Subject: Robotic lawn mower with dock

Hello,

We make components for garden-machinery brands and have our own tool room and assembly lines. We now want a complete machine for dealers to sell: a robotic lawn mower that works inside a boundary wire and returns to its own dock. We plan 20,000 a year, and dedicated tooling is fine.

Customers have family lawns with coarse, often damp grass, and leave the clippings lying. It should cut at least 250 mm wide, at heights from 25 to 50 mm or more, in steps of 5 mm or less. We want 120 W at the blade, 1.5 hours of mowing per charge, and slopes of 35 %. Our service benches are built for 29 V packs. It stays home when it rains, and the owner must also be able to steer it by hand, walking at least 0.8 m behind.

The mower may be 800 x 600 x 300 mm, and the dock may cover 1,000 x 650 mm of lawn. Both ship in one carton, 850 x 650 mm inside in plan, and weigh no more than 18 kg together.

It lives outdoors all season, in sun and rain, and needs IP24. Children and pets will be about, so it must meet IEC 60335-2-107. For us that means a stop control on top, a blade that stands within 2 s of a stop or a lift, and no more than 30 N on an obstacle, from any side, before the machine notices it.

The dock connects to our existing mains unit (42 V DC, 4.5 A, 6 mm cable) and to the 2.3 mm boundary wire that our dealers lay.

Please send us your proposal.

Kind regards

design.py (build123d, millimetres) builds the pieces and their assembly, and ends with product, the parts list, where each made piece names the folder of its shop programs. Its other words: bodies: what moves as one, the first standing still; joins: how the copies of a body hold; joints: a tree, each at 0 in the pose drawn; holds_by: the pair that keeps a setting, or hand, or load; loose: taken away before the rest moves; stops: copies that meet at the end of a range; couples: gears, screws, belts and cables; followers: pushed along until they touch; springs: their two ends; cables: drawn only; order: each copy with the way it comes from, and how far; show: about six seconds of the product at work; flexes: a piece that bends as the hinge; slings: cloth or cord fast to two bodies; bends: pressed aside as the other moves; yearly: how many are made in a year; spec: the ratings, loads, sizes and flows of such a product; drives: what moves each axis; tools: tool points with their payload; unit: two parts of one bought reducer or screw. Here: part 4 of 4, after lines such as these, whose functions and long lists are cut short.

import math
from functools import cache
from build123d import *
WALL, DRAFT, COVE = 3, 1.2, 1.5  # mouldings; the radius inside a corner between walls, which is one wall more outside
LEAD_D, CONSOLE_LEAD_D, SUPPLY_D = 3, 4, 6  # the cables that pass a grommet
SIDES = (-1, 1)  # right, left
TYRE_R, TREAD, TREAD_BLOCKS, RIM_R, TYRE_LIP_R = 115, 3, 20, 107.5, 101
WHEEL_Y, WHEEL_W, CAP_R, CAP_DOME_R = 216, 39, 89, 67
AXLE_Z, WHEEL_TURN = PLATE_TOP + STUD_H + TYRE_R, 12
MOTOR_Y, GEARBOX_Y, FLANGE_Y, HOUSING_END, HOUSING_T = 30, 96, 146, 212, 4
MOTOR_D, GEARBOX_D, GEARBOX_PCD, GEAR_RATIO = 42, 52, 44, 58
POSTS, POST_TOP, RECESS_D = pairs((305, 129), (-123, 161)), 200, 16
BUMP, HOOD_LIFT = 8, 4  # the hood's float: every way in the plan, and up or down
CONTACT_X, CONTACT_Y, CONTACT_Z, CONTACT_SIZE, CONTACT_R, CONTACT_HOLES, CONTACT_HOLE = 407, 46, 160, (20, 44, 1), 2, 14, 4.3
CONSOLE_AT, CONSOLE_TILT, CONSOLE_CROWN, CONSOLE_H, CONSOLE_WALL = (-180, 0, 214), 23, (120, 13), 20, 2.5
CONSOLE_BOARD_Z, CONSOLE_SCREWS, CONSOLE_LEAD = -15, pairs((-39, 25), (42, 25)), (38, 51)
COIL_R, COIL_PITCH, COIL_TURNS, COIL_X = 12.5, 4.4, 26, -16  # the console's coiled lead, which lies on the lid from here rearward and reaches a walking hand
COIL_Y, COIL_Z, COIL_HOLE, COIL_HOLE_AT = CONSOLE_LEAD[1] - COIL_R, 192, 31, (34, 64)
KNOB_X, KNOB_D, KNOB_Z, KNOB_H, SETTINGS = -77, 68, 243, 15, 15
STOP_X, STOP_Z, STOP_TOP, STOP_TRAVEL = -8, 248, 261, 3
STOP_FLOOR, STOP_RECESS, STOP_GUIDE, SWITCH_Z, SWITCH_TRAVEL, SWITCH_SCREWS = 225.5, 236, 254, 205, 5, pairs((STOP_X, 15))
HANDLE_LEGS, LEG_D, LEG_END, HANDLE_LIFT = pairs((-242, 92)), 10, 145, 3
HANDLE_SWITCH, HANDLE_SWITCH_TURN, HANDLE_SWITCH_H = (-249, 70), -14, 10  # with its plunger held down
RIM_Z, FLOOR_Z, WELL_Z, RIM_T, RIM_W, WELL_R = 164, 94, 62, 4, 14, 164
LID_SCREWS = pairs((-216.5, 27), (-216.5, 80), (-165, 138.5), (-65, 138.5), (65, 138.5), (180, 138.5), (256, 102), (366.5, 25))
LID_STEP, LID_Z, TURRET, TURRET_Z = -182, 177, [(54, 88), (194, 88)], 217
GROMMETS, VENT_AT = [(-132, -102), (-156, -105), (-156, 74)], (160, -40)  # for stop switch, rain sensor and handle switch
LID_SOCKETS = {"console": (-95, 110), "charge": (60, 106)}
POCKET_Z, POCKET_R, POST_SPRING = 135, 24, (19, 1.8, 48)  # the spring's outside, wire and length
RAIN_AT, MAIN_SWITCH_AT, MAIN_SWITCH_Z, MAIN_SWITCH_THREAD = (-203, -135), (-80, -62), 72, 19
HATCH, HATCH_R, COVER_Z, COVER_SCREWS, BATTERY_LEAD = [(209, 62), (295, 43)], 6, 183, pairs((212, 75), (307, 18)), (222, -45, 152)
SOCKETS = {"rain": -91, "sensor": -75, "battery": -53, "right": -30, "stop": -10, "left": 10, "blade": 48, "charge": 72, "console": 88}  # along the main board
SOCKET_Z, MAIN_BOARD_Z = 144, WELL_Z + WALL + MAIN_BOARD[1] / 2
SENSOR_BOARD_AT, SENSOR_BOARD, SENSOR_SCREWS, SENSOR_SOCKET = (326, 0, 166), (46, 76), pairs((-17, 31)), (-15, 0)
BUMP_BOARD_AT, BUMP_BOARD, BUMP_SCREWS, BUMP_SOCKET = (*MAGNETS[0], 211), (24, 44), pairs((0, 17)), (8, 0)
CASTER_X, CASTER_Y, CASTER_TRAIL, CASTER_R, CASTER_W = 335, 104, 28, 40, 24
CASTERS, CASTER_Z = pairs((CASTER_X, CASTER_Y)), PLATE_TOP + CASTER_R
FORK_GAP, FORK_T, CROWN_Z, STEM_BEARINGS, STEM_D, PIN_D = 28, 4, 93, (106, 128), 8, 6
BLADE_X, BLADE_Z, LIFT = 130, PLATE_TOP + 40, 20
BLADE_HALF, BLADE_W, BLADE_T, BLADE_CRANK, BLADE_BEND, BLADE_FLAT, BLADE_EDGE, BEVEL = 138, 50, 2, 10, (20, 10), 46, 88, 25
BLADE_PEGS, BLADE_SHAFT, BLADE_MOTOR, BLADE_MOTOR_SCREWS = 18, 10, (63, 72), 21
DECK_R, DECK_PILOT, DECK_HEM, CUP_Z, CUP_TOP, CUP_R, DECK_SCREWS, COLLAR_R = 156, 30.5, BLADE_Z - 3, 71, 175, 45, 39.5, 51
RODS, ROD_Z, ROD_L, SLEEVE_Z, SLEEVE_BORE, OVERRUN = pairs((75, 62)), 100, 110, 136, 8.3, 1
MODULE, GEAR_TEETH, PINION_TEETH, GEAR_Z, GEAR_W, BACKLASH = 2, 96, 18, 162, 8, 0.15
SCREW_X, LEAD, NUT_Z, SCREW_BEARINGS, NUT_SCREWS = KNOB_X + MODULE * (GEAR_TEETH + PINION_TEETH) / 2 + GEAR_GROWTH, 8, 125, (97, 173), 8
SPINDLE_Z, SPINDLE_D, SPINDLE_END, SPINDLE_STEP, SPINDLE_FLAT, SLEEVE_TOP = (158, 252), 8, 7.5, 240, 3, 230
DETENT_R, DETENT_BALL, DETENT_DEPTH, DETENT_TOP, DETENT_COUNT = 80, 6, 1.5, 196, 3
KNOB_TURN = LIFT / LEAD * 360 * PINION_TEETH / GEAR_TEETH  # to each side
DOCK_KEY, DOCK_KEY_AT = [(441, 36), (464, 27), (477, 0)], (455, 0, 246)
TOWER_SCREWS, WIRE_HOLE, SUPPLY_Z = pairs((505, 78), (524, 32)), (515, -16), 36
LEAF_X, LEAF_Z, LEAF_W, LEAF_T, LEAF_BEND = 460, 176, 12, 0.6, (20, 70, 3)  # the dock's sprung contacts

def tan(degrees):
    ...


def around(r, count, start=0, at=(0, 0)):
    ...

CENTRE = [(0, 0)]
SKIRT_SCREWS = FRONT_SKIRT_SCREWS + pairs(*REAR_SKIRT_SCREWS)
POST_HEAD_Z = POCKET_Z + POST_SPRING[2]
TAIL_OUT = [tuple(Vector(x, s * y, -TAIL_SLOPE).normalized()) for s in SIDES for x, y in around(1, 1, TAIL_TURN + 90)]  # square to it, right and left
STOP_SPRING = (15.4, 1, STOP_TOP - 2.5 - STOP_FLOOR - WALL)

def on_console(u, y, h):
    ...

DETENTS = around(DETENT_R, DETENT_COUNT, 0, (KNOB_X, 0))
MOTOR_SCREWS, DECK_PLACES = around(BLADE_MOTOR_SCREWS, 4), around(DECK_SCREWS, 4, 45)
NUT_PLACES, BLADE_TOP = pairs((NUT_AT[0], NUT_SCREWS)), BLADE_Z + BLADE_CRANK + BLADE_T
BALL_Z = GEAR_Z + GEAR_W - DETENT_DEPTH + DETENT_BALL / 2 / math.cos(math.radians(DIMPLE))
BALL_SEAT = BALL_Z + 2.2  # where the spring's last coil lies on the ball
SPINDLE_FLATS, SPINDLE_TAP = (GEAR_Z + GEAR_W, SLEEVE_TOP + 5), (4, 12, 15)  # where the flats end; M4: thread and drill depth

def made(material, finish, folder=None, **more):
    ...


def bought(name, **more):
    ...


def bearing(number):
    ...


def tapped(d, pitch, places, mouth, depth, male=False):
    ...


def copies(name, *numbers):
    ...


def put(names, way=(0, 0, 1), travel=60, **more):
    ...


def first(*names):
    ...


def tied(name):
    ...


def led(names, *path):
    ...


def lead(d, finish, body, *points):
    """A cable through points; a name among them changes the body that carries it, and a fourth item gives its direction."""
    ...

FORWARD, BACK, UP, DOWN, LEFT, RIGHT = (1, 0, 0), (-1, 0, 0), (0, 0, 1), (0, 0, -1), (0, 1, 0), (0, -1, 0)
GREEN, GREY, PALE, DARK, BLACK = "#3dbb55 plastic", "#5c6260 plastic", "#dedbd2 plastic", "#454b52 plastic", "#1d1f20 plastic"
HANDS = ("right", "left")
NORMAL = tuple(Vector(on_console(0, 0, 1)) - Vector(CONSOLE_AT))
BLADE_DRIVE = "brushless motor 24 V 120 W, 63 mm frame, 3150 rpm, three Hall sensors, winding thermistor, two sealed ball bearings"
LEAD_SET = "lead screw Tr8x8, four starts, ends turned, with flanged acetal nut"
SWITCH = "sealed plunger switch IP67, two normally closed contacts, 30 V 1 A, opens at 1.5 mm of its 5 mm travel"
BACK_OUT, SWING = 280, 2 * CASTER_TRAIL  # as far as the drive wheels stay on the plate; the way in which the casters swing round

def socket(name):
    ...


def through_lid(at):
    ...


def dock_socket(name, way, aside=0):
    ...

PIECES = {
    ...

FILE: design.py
    "Blade motor": bought(BLADE_DRIVE, finish="aluminium", grams=650, threads=tapped(4, 0.7, MOTOR_SCREWS, CUP_Z + WALL, 9)),
    "Blade rotor": bought(BLADE_DRIVE, finish="steel", grams=270, threads=tapped(8, 1.25, CENTRE, BLADE_Z, BLADE_TOP - BLADE_Z, True)),
    "Guide rod": bought("ground shaft 8 h6 x 110", material="stainless steel 420", finish="steel"),
    "Spindle bush": bought("flanged plain bearing 8 x 10 x 8", material="acetal (POM)", finish="grey plastic"),
    "Lead screw": bought(LEAD_SET, material="stainless steel 304", finish="steel"), "Lead nut": bought(LEAD_SET, material="acetal (POM)", finish="white plastic"),
    "Screw bearing outer": bearing(625), "Screw bearing inner": bearing(625), "Pinion": made("PA6", "white plastic"), "Knob gear": made("acetal (POM)", "white plastic"),
    "Knob spindle": made("free-cutting steel 11SMnPb30", "zinc steel", threads=tapped(4, 0.7, CENTRE, SPINDLE_Z[0], SPINDLE_TAP[1])),
    "Spindle clip": bought("DIN6799 7"), "Gear washer": bought("ISO7089 M4"), "Detent ball": bought("BALL 6"), "Detent spring": made("spring steel", "steel"), "Knob": made("PA6-GF30", "#566068 plastic"),
    "Surround": made("ASA", PALE), "Stop button": made("ASA", "#e8503c plastic"), "Stop spring": made("stainless steel 304", "steel"),
    "Stop washer": bought("washer 4.3 x 12 x 1.6", material="stainless steel 304", finish="steel"),
    "Stop switch": bought(SWITCH, finish="black plastic", grams=8), "Stop plunger": bought(SWITCH, finish="red plastic", grams=1),
    "Console top": made("ASA", PALE), "Console base": made("ASA", PALE), "Console face": made("ASA", "#646c7a plastic"), "Console window": made("PC", "clear"),
    "Direction pad": made("silicone", "#4a545c rubber"), "Side keys": made("silicone", "#59616c rubber"), "Console board": made("FR4", "green"),
    "Console magnet": bought("MAGNET 10x3"), "Keeper": bought("self-adhesive steel disc 12 x 1 for magnets", material="steel DC01", finish="zinc steel"),
    "Display": bought("graphic LCD module 128 x 64, SPI, 3.3 V 0.1 W", finish="#c4c5c2 plastic", grams=28),
    "Post bridge": made("PA6-GF30", BLACK), "Post head": made("PA6-GF30", BLACK), "Post spring": made("stainless steel 304", "steel"), "Post insert": bought("INSERT M4x8"),
    "Hood screw": bought("ISO7380 M4x12", material="stainless steel 304", finish="steel"),
    "Hood": made("ASA", GREEN), "Front skirt": made("PP", GREY), "Left skirt": made("PP", GREY), "Right skirt": made("PP", GREY),
    "Tail panel": made("PP", GREY), "Tail screw": bought("ISO7380 M4x12", material="stainless steel 304", finish="steel"), "Tail nut": bought("ISO10511 M4", material="stainless steel 304", finish="steel"),
    "Magnet": bought("MAGNET 10x5"), "Charging contact": made("brass C260", "nickel"), "Contact nut": bought("ISO10511 M4", material="stainless steel 304", finish="steel"),
    # The screws of wheels, gearboxes, blade motor and knob gear come with a patch of sealing thread lock.
    "Contact screw": bought("ISO7380 M4x10", material="stainless steel 304", finish="steel"), **{f"{name} screw": bought("ISO7380 M4x10") for name in ("Motor", "Gear")},
    **{f"{name} screw": bought("TAPPING 2.9x9.5") for name in ("Dock contact", "Latch", "Sensor", "Rain sensor", "Switch", "Handle switch", "Console")},
    "Nut screw": bought("TAPPING 2.9x13"),
    **{f"{name} screw": bought("TAPPING 4.2x13") for name in ("Deck", "Surround", "Stop", "Cover")},
    **{f"{name} screw": bought("TAPPING 4.2x16") for name in ("Tower", "Lid", "Post", "Housing", "Skirt")},
    "Handle screw": bought("TAPPING 4.2x19"),
}
for piece_name, piece in PIECES.items():
    if "folder" in piece:
        piece["folder"] = piece_name.lower().replace(" ", "_")


def drive_steps(n, s):
    """One drive unit, built aside: bearings, axle and seal into the housing, then the gearmotor."""
    out, inward, inner, outer = (0, s, 0), (0, -s, 0), 2 * n - 1, 2 * n
    return {"group": f"{HANDS[n - 1]} drive", "steps": [
        first(f"Axle housing-{n}"), put([f"Axle bearing outer-{inner}", f"Axle bearing inner-{inner}"], inward, 20), put([f"Axle bearing outer-{outer}", f"Axle bearing inner-{outer}"], out, 25),
        put(f"Lip seal-{n}", out, 15), put(f"Axle-{n}", out, 90), put(f"Axle clip-{n}", inward, 25),
        put([f"{name}-{n}" for name in ("Gearbox", "Gearbox output", "Wheel motor", "Wheel rotor")], inward, 25),
        put(copies("Gearbox screw", *range(4 * n - 3, 4 * n + 1)), out, 75), put(f"O-ring-{n}", inward, 130)]}


def wheel_steps(n, s):
    out = (0, s, 0)
    return [drive_steps(n, s), put(f"@{HANDS[n - 1]} drive", out, 130), put(copies("Housing screw", *range(4 * n - 3, 4 * n + 1)), out, 75)]


def caster_steps(n, s):
    """Both bearings are pressed on with the stem's head on an anvil between the fork's legs, so the wheel goes in last."""
    lower, upper = ([f"Stem bearing {ring}-{k}" for ring in ("outer", "inner")] for k in (2 * n - 1, 2 * n))
    return [{"group": f"{HANDS[n - 1]} caster", "steps": [first(f"Caster fork-{n}"), put(f"Caster stem-{n}", DOWN, 100), put(lower, UP, 45)]},
            put(f"@{HANDS[n - 1]} caster", DOWN, 50), put(upper, UP, 45), led(f"Stem clip-{n}", (-10, 0, 0), (0, 0, 40)),
            put(f"Caster wheel-{n}", DOWN, 70), put(f"Caster pin-{n}", (0, -s, 0), 45), put(f"Pin clip-{n}", BACK, 15)]


def post_steps(n):
    return [{"group": f"post {n}", "steps": [first(f"Post head-{n}"), put(f"Post insert-{n}", UP, 15), put(f"Post spring-{n}", DOWN, 15)]}, put(f"@post {n}", UP, 50), put(f"Post bridge-{n}", UP, 45)]


def driven(way, rolled, swivel, blade):
    """The mower so far from its place in the dock; its casters have rolled so far in all, and have swung inward by that angle."""
    return {"travel": way, "blade": blade, **{f"{hand} {name}": angle for hand, s in zip(HANDS, SIDES)
                                            for name, angle in (("wheel", math.degrees(way / TYRE_R)), ("caster", math.degrees(rolled / CASTER_R)), ("swivel", s * swivel))}}


MOWER_STEPS = [
    first("Tub-1"),
    {"group": "mowing unit", "steps": [
        first("Motor cup-1"), put("Motor O-ring-1", UP, 110), put(["Blade motor-1", "Blade rotor-1"], UP, 135), put(copies("Motor screw", 4), DOWN, 30),
        put(["Lead nut-1", "Lead screw-1"], DOWN, 60), put(copies("Nut screw", 2), DOWN, 40),
        put(["Screw bearing outer-1", "Screw bearing inner-1"], DOWN, 15), put("Pinion-1", UP, 25), put(["Screw bearing outer-2", "Screw bearing inner-2"], UP, 15),  # each is pressed on with the screw's other end on the anvil
        put("Bellows-1", DOWN, 100), tied("Upper tie-1")]},
    put(copies("Guide rod", 2), UP, 70), put("@mowing unit", UP, 170), tied("Lower tie-1"),
    put("Deck-1", DOWN, 40), put(copies("Deck screw", 4), DOWN, 30), put("Blade carrier-1", DOWN, 30), put("Blade-1", DOWN, 25),
    {"group": "hand nut", "steps": [first("Lock nut-1"), put("Blade nut grip-1", DOWN, 15)]}, put("@hand nut", DOWN, 20),
    *wheel_steps(1, -1), *wheel_steps(2, 1),
    put("Main switch-1", DOWN, 45), put("Main switch nut-1", UP, 100), put("Battery pad-1", UP, 110), put("Main board-1", UP, 110), put("Rim seal-1", UP, 60),
    {"group": "lid", "steps": [
        first("Lid-1"), put([*copies("Grommet", len(GROMMETS)), "Console socket-1", "Charging socket-1", "Vent-1", "Rain sensor-1"], UP, 20), put("Rain sensor screw-1", UP, 20), put(copies("Socket nut", 2), DOWN, 20),
        put("Sensor board-1", DOWN, 20), put("Bump board-1", DOWN, 60), put(copies("Sensor screw", 4), DOWN, 60),
        put("Spindle bush-1", DOWN, 20), put("Spindle O-ring-1", UP, 15), put("Spindle bush-2", UP, 15), put(copies("Detent spring", DETENT_COUNT), DOWN, 40), put(copies("Detent ball", DETENT_COUNT), DOWN, 20),
        {"group": "knob gear", "steps": [first("Knob gear-1"), put("Knob spindle-1", UP, 20), put("Gear washer-1", DOWN, 10), put("Gear screw-1", DOWN, 20)]},
        put("@knob gear", DOWN, 110), put("Spindle clip-1", BACK, 20), put(["Stop switch-1", "Stop plunger-1"], UP, 20), put(copies("Switch screw", 2), UP, 25)]},
    put("@lid", UP, 70), put(copies("Lid screw", len(LID_SCREWS)), UP, 30),
    put("Battery-1", UP, 100), put("Cover gasket-1", UP, 50), put("Battery cover-1", UP, 50), put(copies("Cover screw", 4), UP, 40),
    put(["Handle switch-1", "Handle plunger-1"], UP, 20), put(copies("Handle switch screw", 2), UP, 20), put("Handle-1", UP, 40),
    put(copies("Handle spring", 2), DOWN, 25), put(copies("Handle washer", 2), DOWN, 15), put(copies("Handle screw", 2), DOWN, 30),
    *caster_steps(1, -1), *caster_steps(2, 1), *(step for n in range(1, 5) for step in post_steps(n)), put(copies("Post screw", 8), UP, 80),
    *(step for n, s in zip((1, 2), SIDES) for step in (
        {"group": f"{HANDS[n - 1]} wheel", "steps": [first(f"Wheel-{n}"), put(f"Tyre-{n}", (0, s, 0), 50)]}, put(f"Wheel shim-{n}", (0, s, 0), 30), put(f"@{HANDS[n - 1]} wheel", (0, s, 0), 40),
        put(f"Wheel washer-{n}", (0, s, 0), 25), put(f"Wheel screw-{n}", (0, s, 0), 40), put(f"Wheel cap-{n}", (0, s, 0), 35))),
    {"group": "surround", "steps": [first("Surround-1"), put(copies("Keeper", 2), NORMAL, 30), put("Stop spring-1", UP, 35), put("Stop button-1", UP, 40), put("Stop washer-1", DOWN, 65), put("Stop screw-1", DOWN, 75)]},
    put("@surround", UP, 95), put(copies("Surround screw", 4), UP, 70),
    {"group": "hood", "steps": [
        first("Hood-1"), put(copies("Magnet", 2), DOWN, 75), put(copies("Charging contact", 2), UP, 45), put(copies("Contact screw", 4), UP, 55), put(copies("Contact nut", 4), DOWN, 35),
        put(["Front skirt-1", "Left skirt-1", "Right skirt-1"], DOWN, 45), put(copies("Skirt screw", len(SKIRT_SCREWS)), DOWN, 110),
        put("Tail panel-1", BACK, 60), *(put(copies("Tail screw", 2 * n - 1, 2 * n), out, 40) for n, out in enumerate(TAIL_OUT, 1)),
        *(put(copies("Tail nut", 2 * n - 1, 2 * n), [-v for v in out], 25) for n, out in enumerate(TAIL_OUT, 1))]},
    put("@hood", UP, 220), put(copies("Hood screw", 4), UP, 45), put("Knob-1", UP, 30),
    {"group": "console", "steps": [
        first("Console top-1"), put("Console face-1", NORMAL, 20), put("Console window-1", NORMAL, 20), put(["Direction pad-1", "Side keys-1"], [-v for v in NORMAL], 25),
        {"group": "console board", "steps": [first("Console board-1"), put("Display-1", NORMAL, 15)]}, put("@console board", [-v for v in NORMAL], 25), put(copies("Console screw", 4), [-v for v in NORMAL], 20),
        {"group": "console base", "steps": [first("Console base-1"), put(copies("Console magnet", 2), [-v for v in NORMAL], 20), put("Console grommet-1", NORMAL, 15), tied("Lead tie-1")]},
        put("@console base", [-v for v in NORMAL], 15)]},
    put("@console", NORMAL, 70),
]

product = {
    "name": "Robotic lawn mower with dock",
    "yearly": 20000,
    "pieces": PIECES,
    "bodies": {
        "dock": ["Front plate-1", "Rear plate-1"],
        "chassis": [
            *(f"{name}-1" for name in ("Tub", "Lid", "Rim seal", "Battery", "Battery pad", "Battery cover", "Cover gasket", "Main board", "Sensor board", "Bump board", "Rain sensor", "Rain sensor screw", "Surround",
                                       "Main switch", "Main switch nut", "Console socket", "Charging socket", "Handle switch", "Stop switch", "Stop spring", "Bellows", "Lower tie", "Vent", "Spindle O-ring")),
            *copies("Detent spring", DETENT_COUNT), *copies("Lid screw", len(LID_SCREWS)), *copies("Grommet", len(GROMMETS)),
            *(c for name in ("Wheel motor", "Gearbox", "Axle housing", "O-ring", "Lip seal", "Guide rod", "Screw bearing outer", "Spindle bush", "Switch screw", "Keeper", "Socket nut", "Handle spring", "Handle switch screw")
              for c in copies(name, 2)),
            *(c for name in ("Cover screw", "Sensor screw", "Axle bearing outer", "Stem bearing outer", "Surround screw", "Post bridge", "Post spring") for c in copies(name, 4)),
            *(c for name in ("Gearbox screw", "Housing screw", "Post screw") for c in copies(name, 8))],
        **{f"{hand} wheel": [*(f"{name}-{n}" for name in ("Axle", "Axle clip", "Gearbox output", "Wheel shim", "Wheel", "Tyre", "Wheel washer", "Wheel screw", "Wheel cap")), *copies("Axle bearing inner", 2 * n - 1, 2 * n)]
           for n, hand in enumerate(HANDS, 1)},
        **{f"{hand} rotor": [f"Wheel rotor-{n}"] for n, hand in enumerate(HANDS, 1)},
        **{f"{hand} fork": [*(f"{name}-{n}" for name in ("Caster fork", "Caster stem", "Stem clip", "Caster pin", "Pin clip")), *copies("Stem bearing inner", 2 * n - 1, 2 * n)] for n, hand in enumerate(HANDS, 1)},
        **{f"{hand} caster": [f"Caster wheel-{n}"] for n, hand in enumerate(HANDS, 1)},
        "mowing unit": ["Motor cup-1", "Motor O-ring-1", "Blade motor-1", "Upper tie-1", "Deck-1", "Lead nut-1", *copies("Nut screw", 2), *copies("Motor screw", 4), *copies("Deck screw", 4)],
        "blade": ["Blade rotor-1", "Blade carrier-1", "Blade-1", "Lock nut-1", "Blade nut grip-1"],
        "lead screw": ["Lead screw-1", "Pinion-1", *copies("Screw bearing inner", 2)],
        "knob": ["Knob-1", "Knob spindle-1", "Knob gear-1", "Spindle clip-1", "Gear washer-1", "Gear screw-1"],
        **{f"detent {n}": [f"Detent ball-{n}"] for n, _ in enumerate(DETENTS, 1)},
        "stop button": ["Stop button-1", "Stop washer-1", "Stop screw-1"],
        "stop plunger": ["Stop plunger-1"],
        "handle": ["Handle-1", *copies("Handle washer", 2), *copies("Handle screw", 2)],
        "handle plunger": ["Handle plunger-1"],
        "console": [*(f"{name}-1" for name in ("Console top", "Console base", "Console face", "Console window", "Direction pad", "Side keys", "Console board", "Display")), *copies("Console screw", 4),
                    *copies("Console magnet", 2), "Console grommet-1", "Lead tie-1"],
        "hood": ["Hood-1", "Tail panel-1", "Front skirt-1", "Left skirt-1", "Right skirt-1", *copies("Skirt screw", len(SKIRT_SCREWS)), *copies("Magnet", 2), *copies("Charging contact", 2),
                 *(c for name in ("Post head", "Post insert", "Hood screw", "Contact screw", "Contact nut", "Tail screw", "Tail nut") for c in copies(name, 4))],
    },
    "joins": [
        ["Rear plate-1", "Front plate-1", "rests"],  # hooked into it; in use both are pegged to the lawn
        ["Dock panel-1", "Cowl-1", "glue"], ["Dock key-1", "Cowl-1", "glue"], ["Vent-1", "Lid-1", "weld"],
        ["Lower tie-1", "Bellows-1", "clamp"], ["Bellows-1", "Tub-1", "clamp"], ["Upper tie-1", "Motor cup-1", "tie"],  # the bellows' upper lip lies between these two
        # Inner rings are a light press on the plated shafts. The 608 and 625 rings, bushes, rods and stems sit in moulded seats, which scatter down to a push fit; shoulders and clips shut each in both ways
        *([f"Axle bearing outer-{n}", f"Axle housing-{(n + 1) // 2}", "press"] for n in range(1, 5)),
        *([f"Axle bearing inner-{n}", f"Axle-{(n + 1) // 2}", "press"] for n in range(1, 5)),
        *([f"Stem bearing outer-{n}", "Tub-1", "press"] for n in range(1, 5)), *([f"Stem bearing inner-{n}", f"Caster stem-{(n + 1) // 2}", "press"] for n in range(1, 5)),
        *(join for n in (1, 2) for join in (
            [f"Lip seal-{n}", f"Axle housing-{n}", "press"], [f"Tyre-{n}", f"Wheel-{n}", "overmould"], [f"Wheel cap-{n}", f"Wheel-{n}", "snap"], [f"Caster stem-{n}", f"Caster fork-{n}", "press"],
            [f"Guide rod-{n}", "Tub-1", "press"], [f"Spindle bush-{n}", "Lid-1", "press"], [f"Screw bearing inner-{n}", "Lead screw-1", "press"], [f"Magnet-{n}", "Hood-1", "glue"],
            [f"Console magnet-{n}", "Console base-1", "glue"], [f"Keeper-{n}", "Surround-1", "glue"])),
        *(join for n in range(1, 5) for join in ([f"Post spring-{n}", "Tub-1", "press"], [f"Post insert-{n}", f"Post head-{n}", "press"])),
        ["Post head-1", "Post spring-1", "press"],  # the other three heads are pressed in too
        ["Screw bearing outer-1", "Tub-1", "press"], ["Screw bearing outer-2", "Lid-1", "press"], ["Knob-1", "Knob spindle-1", "press"], ["Blade nut grip-1", "Lock nut-1", "overmould"],
        ["Console base-1", "Console top-1", "glue"], ["Console face-1", "Console top-1", "glue"], ["Console window-1", "Console top-1", "glue"], ["Display-1", "Console board-1", "solder"],
    ],
    "joints": [
        {"name": "travel", "type": "slide", "on": "dock", "moves": "chassis", "at": [0, 0, AXLE_Z], "axis": FORWARD, "range": [-BACK_OUT, 0], "loose": True},  # it rolls and steers freely on its wheels
        *(joint for hand, s in zip(HANDS, SIDES) for joint in (
            {"name": f"{hand} wheel", "type": "hinge", "on": "chassis", "moves": f"{hand} wheel", "at": [0, s * WHEEL_Y, AXLE_Z], "axis": LEFT},
            {"name": f"{hand} rotor", "type": "hinge", "on": "chassis", "moves": f"{hand} rotor", "at": [0, s * GEARBOX_Y, AXLE_Z], "axis": LEFT},
            {"name": f"{hand} swivel", "type": "hinge", "on": "chassis", "moves": f"{hand} fork", "at": [CASTER_X, s * CASTER_Y, STEM_BEARINGS[0]], "axis": UP},
            {"name": f"{hand} caster", "type": "hinge", "on": f"{hand} fork", "moves": f"{hand} caster", "at": [CASTER_X - CASTER_TRAIL, s * CASTER_Y, CASTER_Z], "axis": LEFT})),
        {"name": "knob", "type": "hinge", "on": "chassis", "moves": "knob", "at": [KNOB_X, 0, KNOB_Z], "axis": UP, "range": [-KNOB_TURN, KNOB_TURN], "holds_by": ["Detent ball-1", "Knob gear-1"]},
        *({"name": f"detent {n}", "type": "slide", "on": "chassis", "moves": f"detent {n}", "at": [*at, BALL_Z], "axis": UP, "range": [0, 1]} for n, at in enumerate(DETENTS, 1)),
        {"name": "lead screw", "type": "hinge", "on": "chassis", "moves": "lead screw", "at": [SCREW_X, 0, GEAR_Z], "axis": UP},
        {"name": "cutting height", "type": "slide", "on": "chassis", "moves": "mowing unit", "at": [RODS[0][0], 0, SLEEVE_Z], "axis": UP, "range": [-LIFT, LIFT]},
        {"name": "blade", "type": "hinge", "on": "mowing unit", "moves": "blade", "at": [BLADE_X, 0, CUP_Z], "axis": UP},
        # The hood floats on all four springs, as far sideways as lengthwise, and can be lifted by HOOD_LIFT; the four bridges end all of these
        {"name": "hood float", "type": "slide", "on": "chassis", "moves": "hood", "at": [*POSTS[0], POCKET_Z + POST_SPRING[2] / 2], "axis": FORWARD, "range": [-BUMP, BUMP], "flexes": "Post spring-1"},
        {"name": "stop", "type": "slide", "on": "chassis", "moves": "stop button", "at": [STOP_X, 0, STOP_Z], "axis": UP, "range": [-STOP_TRAVEL, 0]},
        {"name": "stop plunger", "type": "slide", "on": "chassis", "moves": "stop plunger", "at": [STOP_X, 0, SWITCH_Z], "axis": UP, "range": [-SWITCH_TRAVEL, 0]},
        {"name": "handle", "type": "slide", "on": "chassis", "moves": "handle", "at": [HANDLE_LEGS[0][0], 0, RIM_Z], "axis": UP, "range": [0, HANDLE_LIFT]},
        {"name": "handle plunger", "type": "slide", "on": "chassis", "moves": "handle plunger", "at": [*HANDLE_SWITCH, RIM_Z], "axis": UP, "range": [0, HANDLE_LIFT]},
        {"name": "console", "type": "slide", "on": "chassis", "moves": "console", "at": CONSOLE_AT, "axis": NORMAL, "range": [0, 40], "loose": True},  # it comes right out, as far as its coiled lead reaches
    ],
    "stops": [
        *({"joint": "knob", "at": s * KNOB_TURN, "between": ["Knob-1", "Surround-1"]} for s in SIDES),  # they end the cutting height too, 1 mm before the cup would meet tub or lid
        *({"joint": "hood float", "at": s * BUMP, "between": ["Post head-1", "Post bridge-1"]} for s in SIDES),
        {"joint": "handle", "at": 0, "between": ["Handle-1", "Tub-1"]}, {"joint": "handle", "at": HANDLE_LIFT, "between": ["Handle washer-1", "Tub-1"]},
        {"joint": "stop", "at": -STOP_TRAVEL, "between": ["Stop button-1", "Surround-1"]}, {"joint": "stop", "at": 0, "between": ["Stop washer-1", "Surround-1"]},
    ],
    "couples": [
        *({"follows": f"{hand} rotor", "drive": f"{hand} wheel", "ratio": GEAR_RATIO, "between": [f"Wheel rotor-{n}", f"Gearbox output-{n}"], "unit": True} for n, hand in enumerate(HANDS, 1)),
        {"follows": "lead screw", "drive": "knob", "ratio": -GEAR_TEETH / PINION_TEETH, "between": ["Pinion-1", "Knob gear-1"]},
        {"follows": "cutting height", "drive": "lead screw", "ratio": -LEAD / 360, "starts": 4, "between": ["Lead nut-1", "Lead screw-1"], "unit": True},
    ],
    "followers": [*({"joint": f"detent {n}", "between": [f"Detent ball-{n}", "Knob gear-1"], "toward": -1} for n, _ in enumerate(DETENTS, 1)),
                  {"joint": "stop plunger", "between": ["Stop plunger-1", "Stop screw-1"], "toward": 1}, {"joint": "handle plunger", "between": ["Handle plunger-1", "Handle-1"], "toward": 1}],
    "bends": [[f"Dock contact-{n}", f"Charging contact-{n}"] for n in (1, 2)],
    "slings": [["Bellows-1", "chassis", "mowing unit"]],  # a rubber bellows, which folds and never comes taut
    "springs": [
        *({"copy": f"Post spring-{n}", "from": ["chassis", [x, y, POCKET_Z]], "to": ["hood", [x, y, POST_HEAD_Z]]} for n, (x, y) in enumerate(POSTS, 1)),
        *({"copy": f"Handle spring-{n}", "from": ["handle", [*at, LEG_END]], "to": ["chassis", [*at, RIM_Z - RIM_T]]} for n, at in enumerate(HANDLE_LEGS, 1)),
        {"copy": "Stop spring-1", "from": ["chassis", [STOP_X, 0, STOP_FLOOR + WALL]], "to": ["stop button", [STOP_X, 0, STOP_FLOOR + WALL + STOP_SPRING[2]]]},
        *({"copy": f"Detent spring-{n}", "from": [f"detent {n}", [*at, BALL_SEAT]], "to": ["chassis", [*at, DETENT_TOP]]} for n, at in enumerate(DETENTS, 1)),
    ],
    # Wheels: 25 W at 2080 rpm is 0.115 N m, times 58 at 75% is 5 N m. Blade: 120 W at 3150 rpm is 0.36 N m. All three brake by shorting their windings;
    # that takes about 0.4 N m from the blade (0.47 N m s), which stands in 1.2 s.
    "drives": [
        *({"joint": f"{hand} wheel", "by": [f"Wheel motor-{n}", f"Wheel rotor-{n}"], "rated": 5, "peak": 9, "speed": 215} for n, hand in enumerate(HANDS, 1)),
        {"joint": "blade", "by": ["Blade motor-1", "Blade rotor-1"], "rated": 0.36, "peak": 0.5, "speed": 18900},
    ],
    "tools": [{"on": "Blade-1", "at": [BLADE_X + BLADE_HALF, 0, BLADE_Z], "payload_kg": 0}],
    # Rails: the pack, 29 V (33.6 V full), 12 A peak through its 15 A fuse and the main switch under the tail, feeds the three motor bridges of the main board. Step-down converters make 12 V 0.5 A of it for the
    # gate drivers and 5 V 0.5 A for the motors' Hall sensors and, through a fuse of its own, the console; a regulator makes 3.3 V 0.2 A for the controller and the two sensor boards. The dock gets 42 V 4.5 A
    # from a mains unit outside, and makes of it a charge of 3 A up to 33.6 V for its two contacts, 1 A pulses for the boundary wire and 5 V for its controller and key. The main board can cut the charge.
    # Right and left wheel motor (2.5 A peak) and blade motor (8.5 A peak, 7 of them from the pack), each with three Hall sensors: three gate drivers, six MOSFETs, a shunt with its amplifier and an eight-core lead each; the blade motor's
    # lead has two more cores for its thermistor, and a loop for the cutting height. Stop switch and handle switch lie in one loop: when it opens, a latch takes the drive from all three motors and shorts
    # their windings, without the controller, until a key starts the mower again. The stop switch's second contact is a controller input.
    # Sensor board (two wire coils, a three-axis Hall sensor), bump board (a second one), console (display, keys), rain sensor and the two charging contacts: a keyed plug each on the main board.
    # Every lead of the lid has a loop of slack, so that it is plugged in with the lid held 120 mm up. The console's coiled lead and the hood's charging leads plug into sockets on the lid, before surround
    # and hood go on; the pack is lifted out of its hatch and then unplugged. Plugs and the contacts' ring lugs aren't drawn
    "cables": [
        lead(6, "red rubber", "chassis", (*BATTERY_LEAD, DOWN), (228, -52, 122), (228, -79, 107), (198, -102, 107), (150, -100, 108), (90, -96, 118), (45, -94, 140), (0, -88, 152), (-42, -78, 148), (-70, -65, 128),
             (MAIN_SWITCH_AT[0] + 4, MAIN_SWITCH_AT[1], MAIN_SWITCH_Z + 30, DOWN)),
        lead(6, "red rubber", "chassis", socket("battery"), (-125, SOCKETS["battery"], SOCKET_Z, FORWARD), (MAIN_SWITCH_AT[0] - 4, MAIN_SWITCH_AT[1], MAIN_SWITCH_Z + 30, DOWN)),
        *(lead(5, "black rubber", "chassis", socket(hand), (-90, s * 24, 138), (-9, s * (MOTOR_Y - 3), AXLE_Z, FORWARD)) for hand, s in zip(HANDS, SIDES)),
        lead(6, "black rubber", "chassis", socket("blade"), (-100, 60, 142), (-45, 80, 150), (0, 88, 152), (60, 92, 138), (108, 94, 122), (139, 82, 130), (BLADE_X + 20, 74, 156, UP),
             "mowing unit", (BLADE_X + 20, 38, 189, RIGHT), (BLADE_X + 20, 0, CUP_Z + WALL + BLADE_MOTOR[1] + 6, DOWN)),
        lead(4, "grey rubber", "chassis", socket("sensor"), (-105, -84, 146), (-45, -104, 151), (0, -110, 157), (50, -114, 138), (90, -122, 114, FORWARD), (195, -122, 114, FORWARD), (248, -84, 118), (292, -48, 116),
             *((*at, 110 + 1.6 * k) for k, at in enumerate((around(22, 8, 270, (SENSOR_BOARD_AT[0], 0)) * 2)[:12])), (324, 21, 129), (311, 11, 137), (SENSOR_BOARD_AT[0] + SENSOR_SOCKET[0], 0, SENSOR_BOARD_AT[2] - 9, UP)),
        lead(4, "grey rubber", "chassis", socket("bump"), (-130, -34, 73), (-75, -22, 75), (-48, -36, 100), (-38, -56, 136), (0, -74, 151), (50, -83, 152), (100, -84, 154), (136, -76, 172), (138, -54, 202),
             (126, -14, 207), (BUMP_BOARD_AT[0] + BUMP_SOCKET[0] + 4, 0, BUMP_BOARD_AT[2] - 4, BACK)),
        lead(5, "blue rubber", "chassis", socket("charge"), (-140, 76, 128), (-124, 82, 92), (-92, 90, 70), (-58, 100, 92), (-44, 106, 136), (0, 106, 156), (42, 106, 146), (*LID_SOCKETS["charge"], LID_Z - 9, UP)),

        *(lead(LEAD_D, colour, "chassis", (LID_SOCKETS["charge"][0], LID_SOCKETS["charge"][1] + s * 1.7, LID_Z + 12, UP), (40, 104 + s * 2, 222, BACK), (14, 110 + s * 2, 200, DOWN), (42, 121 + s * 2, 180, FORWARD),
               (175, 112 + s * 2, 180, FORWARD), (236, 84 + s * 4, 194), (280, 32 + s * 32, 196), (322, s * 46, 193), (368, s * 38, 186), (381, s * 33, 168, DOWN),
               "hood", (CONTACT_X - 5, s * (CONTACT_Y - CONTACT_HOLES), CONTACT_Z - 9, FORWARD)) for s, colour in zip(SIDES, ("blue rubber", "red rubber"))),
        lead(CONSOLE_LEAD_D, "black rubber", "chassis", socket("console"), (-152, 96, 128), (-146, 104, 92), (-122, 110, 70), (-98, 112, 94), (*LID_SOCKETS["console"], LID_Z - 9, UP)),
        lead(CONSOLE_LEAD_D, "black rubber", "chassis", (*LID_SOCKETS["console"], LID_Z + 12, UP), (-83, 96, 206), (-60, 77, 206), (COIL_X - 20, COIL_Y + 30, COIL_Z + COIL_R, FORWARD), (COIL_X, COIL_Y + 10, COIL_Z + COIL_R, RIGHT),
             *((COIL_X - COIL_PITCH * k / 8, *at) for k, at in enumerate((around(COIL_R, 8, 90, (COIL_Y, COIL_Z)) * COIL_TURNS)[:-1])), "console",
             (*on_console(*CONSOLE_LEAD, -CONSOLE_H - 3), NORMAL), (*on_console(*CONSOLE_LEAD, CONSOLE_BOARD_Z + 4.5), NORMAL)),
        lead(1, "red rubber", "console", (*on_console(*CONSOLE_LEAD, CONSOLE_BOARD_Z + 4.5), NORMAL), on_console(CONSOLE_LEAD[0] + 1, CONSOLE_LEAD[1] - 4.5, CONSOLE_BOARD_Z + 8),
             on_console(CONSOLE_LEAD[0] + 2, CONSOLE_LEAD[1] - 12, CONSOLE_BOARD_Z + 4)),  # its cores, side by side
        lead(LEAD_D, "red rubber", "chassis", socket("stop"), (-146, -12, 128), (-134, -26, 96), (-124, -58, 80), (-126, -92, 96), (-131, -101, 136), *through_lid(GROMMETS[0]), (-118, -93, 196), (-60, -40, 200),
             (STOP_X - 5, 0, SWITCH_Z + 5, FORWARD)),
        lead(LEAD_D, "grey rubber", "chassis", socket("rain"), (-152, -91, 128), (-140, -96, 92), (-154, -111, 71), (-168, -118, 92), (-158, -110, 136), *through_lid(GROMMETS[1]), (-167, -101, 191), (-184, -101, 183),
             (-190, -113, 170), (RAIN_AT[0] + 13, RAIN_AT[1] + 7, RIM_Z + WALL + 1.7, RIGHT)),
        lead(LEAD_D, "red rubber", "chassis", socket("handle"), (-140, 66, 70), (-100, 48, 76), (-100, 44, 112), (-140, 60, 126), (-155, 63, 148), *through_lid(GROMMETS[2]), (-168, 73, 191, BACK), (-184, 70, 181), (-197, 69, 170),
             (-214, HANDLE_SWITCH[1] - 2, RIM_Z + 4.7, BACK), (HANDLE_SWITCH[0] + 3, HANDLE_SWITCH[1] - 2, RIM_Z + 4.7, BACK)),
        lead(SUPPLY_D, "black rubber", "dock", dock_socket("supply", DOWN), (511, 0, 50), (528, 0, SUPPLY_Z, FORWARD), (548, 0, SUPPLY_Z, FORWARD), (598, -22, 18), (632, -110, 4), (690, -230, 3)),
        *(lead(2.5, colour, "dock", dock_socket("contacts", UP, s * 2), (504, 13 + s * 8, 174), (483, s * 19, 184), (LEAF_X + 4, s * CONTACT_Y, LEAF_Z + 2, BACK)) for s, colour in zip(SIDES, ("blue rubber", "red rubber"))),
        lead(2.5, "grey rubber", "dock", dock_socket("key", UP), (505, -8, 182), (484, -3, 210), (DOCK_KEY_AT[0] + 3, 0, DOCK_KEY_AT[2] - 18, BACK)),
        # The boundary wire's loop round the lawn is drawn short, under the plate
        lead(2.3, "green rubber", "dock", dock_socket("wire", DOWN, -2.5), (WIRE_HOLE[0], WIRE_HOLE[1] - 1.5, 14, DOWN), (WIRE_HOLE[0] - 14, WIRE_HOLE[1] - 8, 2), (470, -44, 2, BACK), (450, -26, 2, LEFT), (470, -9, 2, FORWARD),
             (WIRE_HOLE[0] - 14, WIRE_HOLE[1] + 3, 2), (WIRE_HOLE[0], WIRE_HOLE[1] + 1.5, 14, UP), dock_socket("wire", UP, 2.5)),
    ],
    "order": [
        first("Front plate-1"), put("Rear plate-1", UP, 20), put("Tower-1", UP, 30), put(copies("Tower screw", 4), DOWN, 25), put("Dock grommet-1", FORWARD, 15), tied("Supply tie-1"), put("Dock board-1", UP, 200),
        led(copies("Dock contact", 2), (0, 0, 0.4), (42, 0, 42 * tan(LEAF_BEND[0])), (0, 0, 80)), put(copies("Dock contact screw", 2), UP, 90),
        {"group": "cowl", "steps": [first("Cowl-1"), put("Dock switch-1", DOWN, 200), put("Switch nut-1", UP, 25), put("Dock panel-1", UP, 20), put("Dock key-1", UP, 25)]}, put("@cowl", UP, 200),
        *(put(f"{name}-{n}", way, 25) for n, way in ((1, RIGHT), (2, LEFT)) for name in ("Cowl latch", "Latch screw")),
        {"group": "mower", "steps": MOWER_STEPS}, put("@mower", BACK, 200),
    ],
    "show": [
        {"move": {"knob": 96}, "seconds": 1},
        {"move": driven(-SWING, 0, 180, 360), "seconds": 0.4, "steady": True},
        {"move": driven(-BACK_OUT, BACK_OUT - SWING, 180, 1800), "seconds": 1.6, "steady": True},
        {"move": {"hood float": BUMP, "blade": 2160}, "seconds": 0.4, "steady": True},
        {"move": {**driven(SWING - BACK_OUT, BACK_OUT - SWING, 0, 2520), "hood float": 0}, "seconds": 0.4, "steady": True},
        {"move": driven(0, 2 * (BACK_OUT - SWING), 0, 3960), "seconds": 1.6, "steady": True},
        {"move": {"stop": -STOP_TRAVEL, "knob": 0}, "seconds": 0.6},
    ],
    # the dock's 3 kg are an estimate.
    # Chassis and console are sealed to IPX4; the blade is open below, and the handle switch and the lift and tilt sensors stop it
    "spec": {"grams": 16000, "volts": 29, "watts": 120, "ip": 24, "run_hours": 1.5},
}
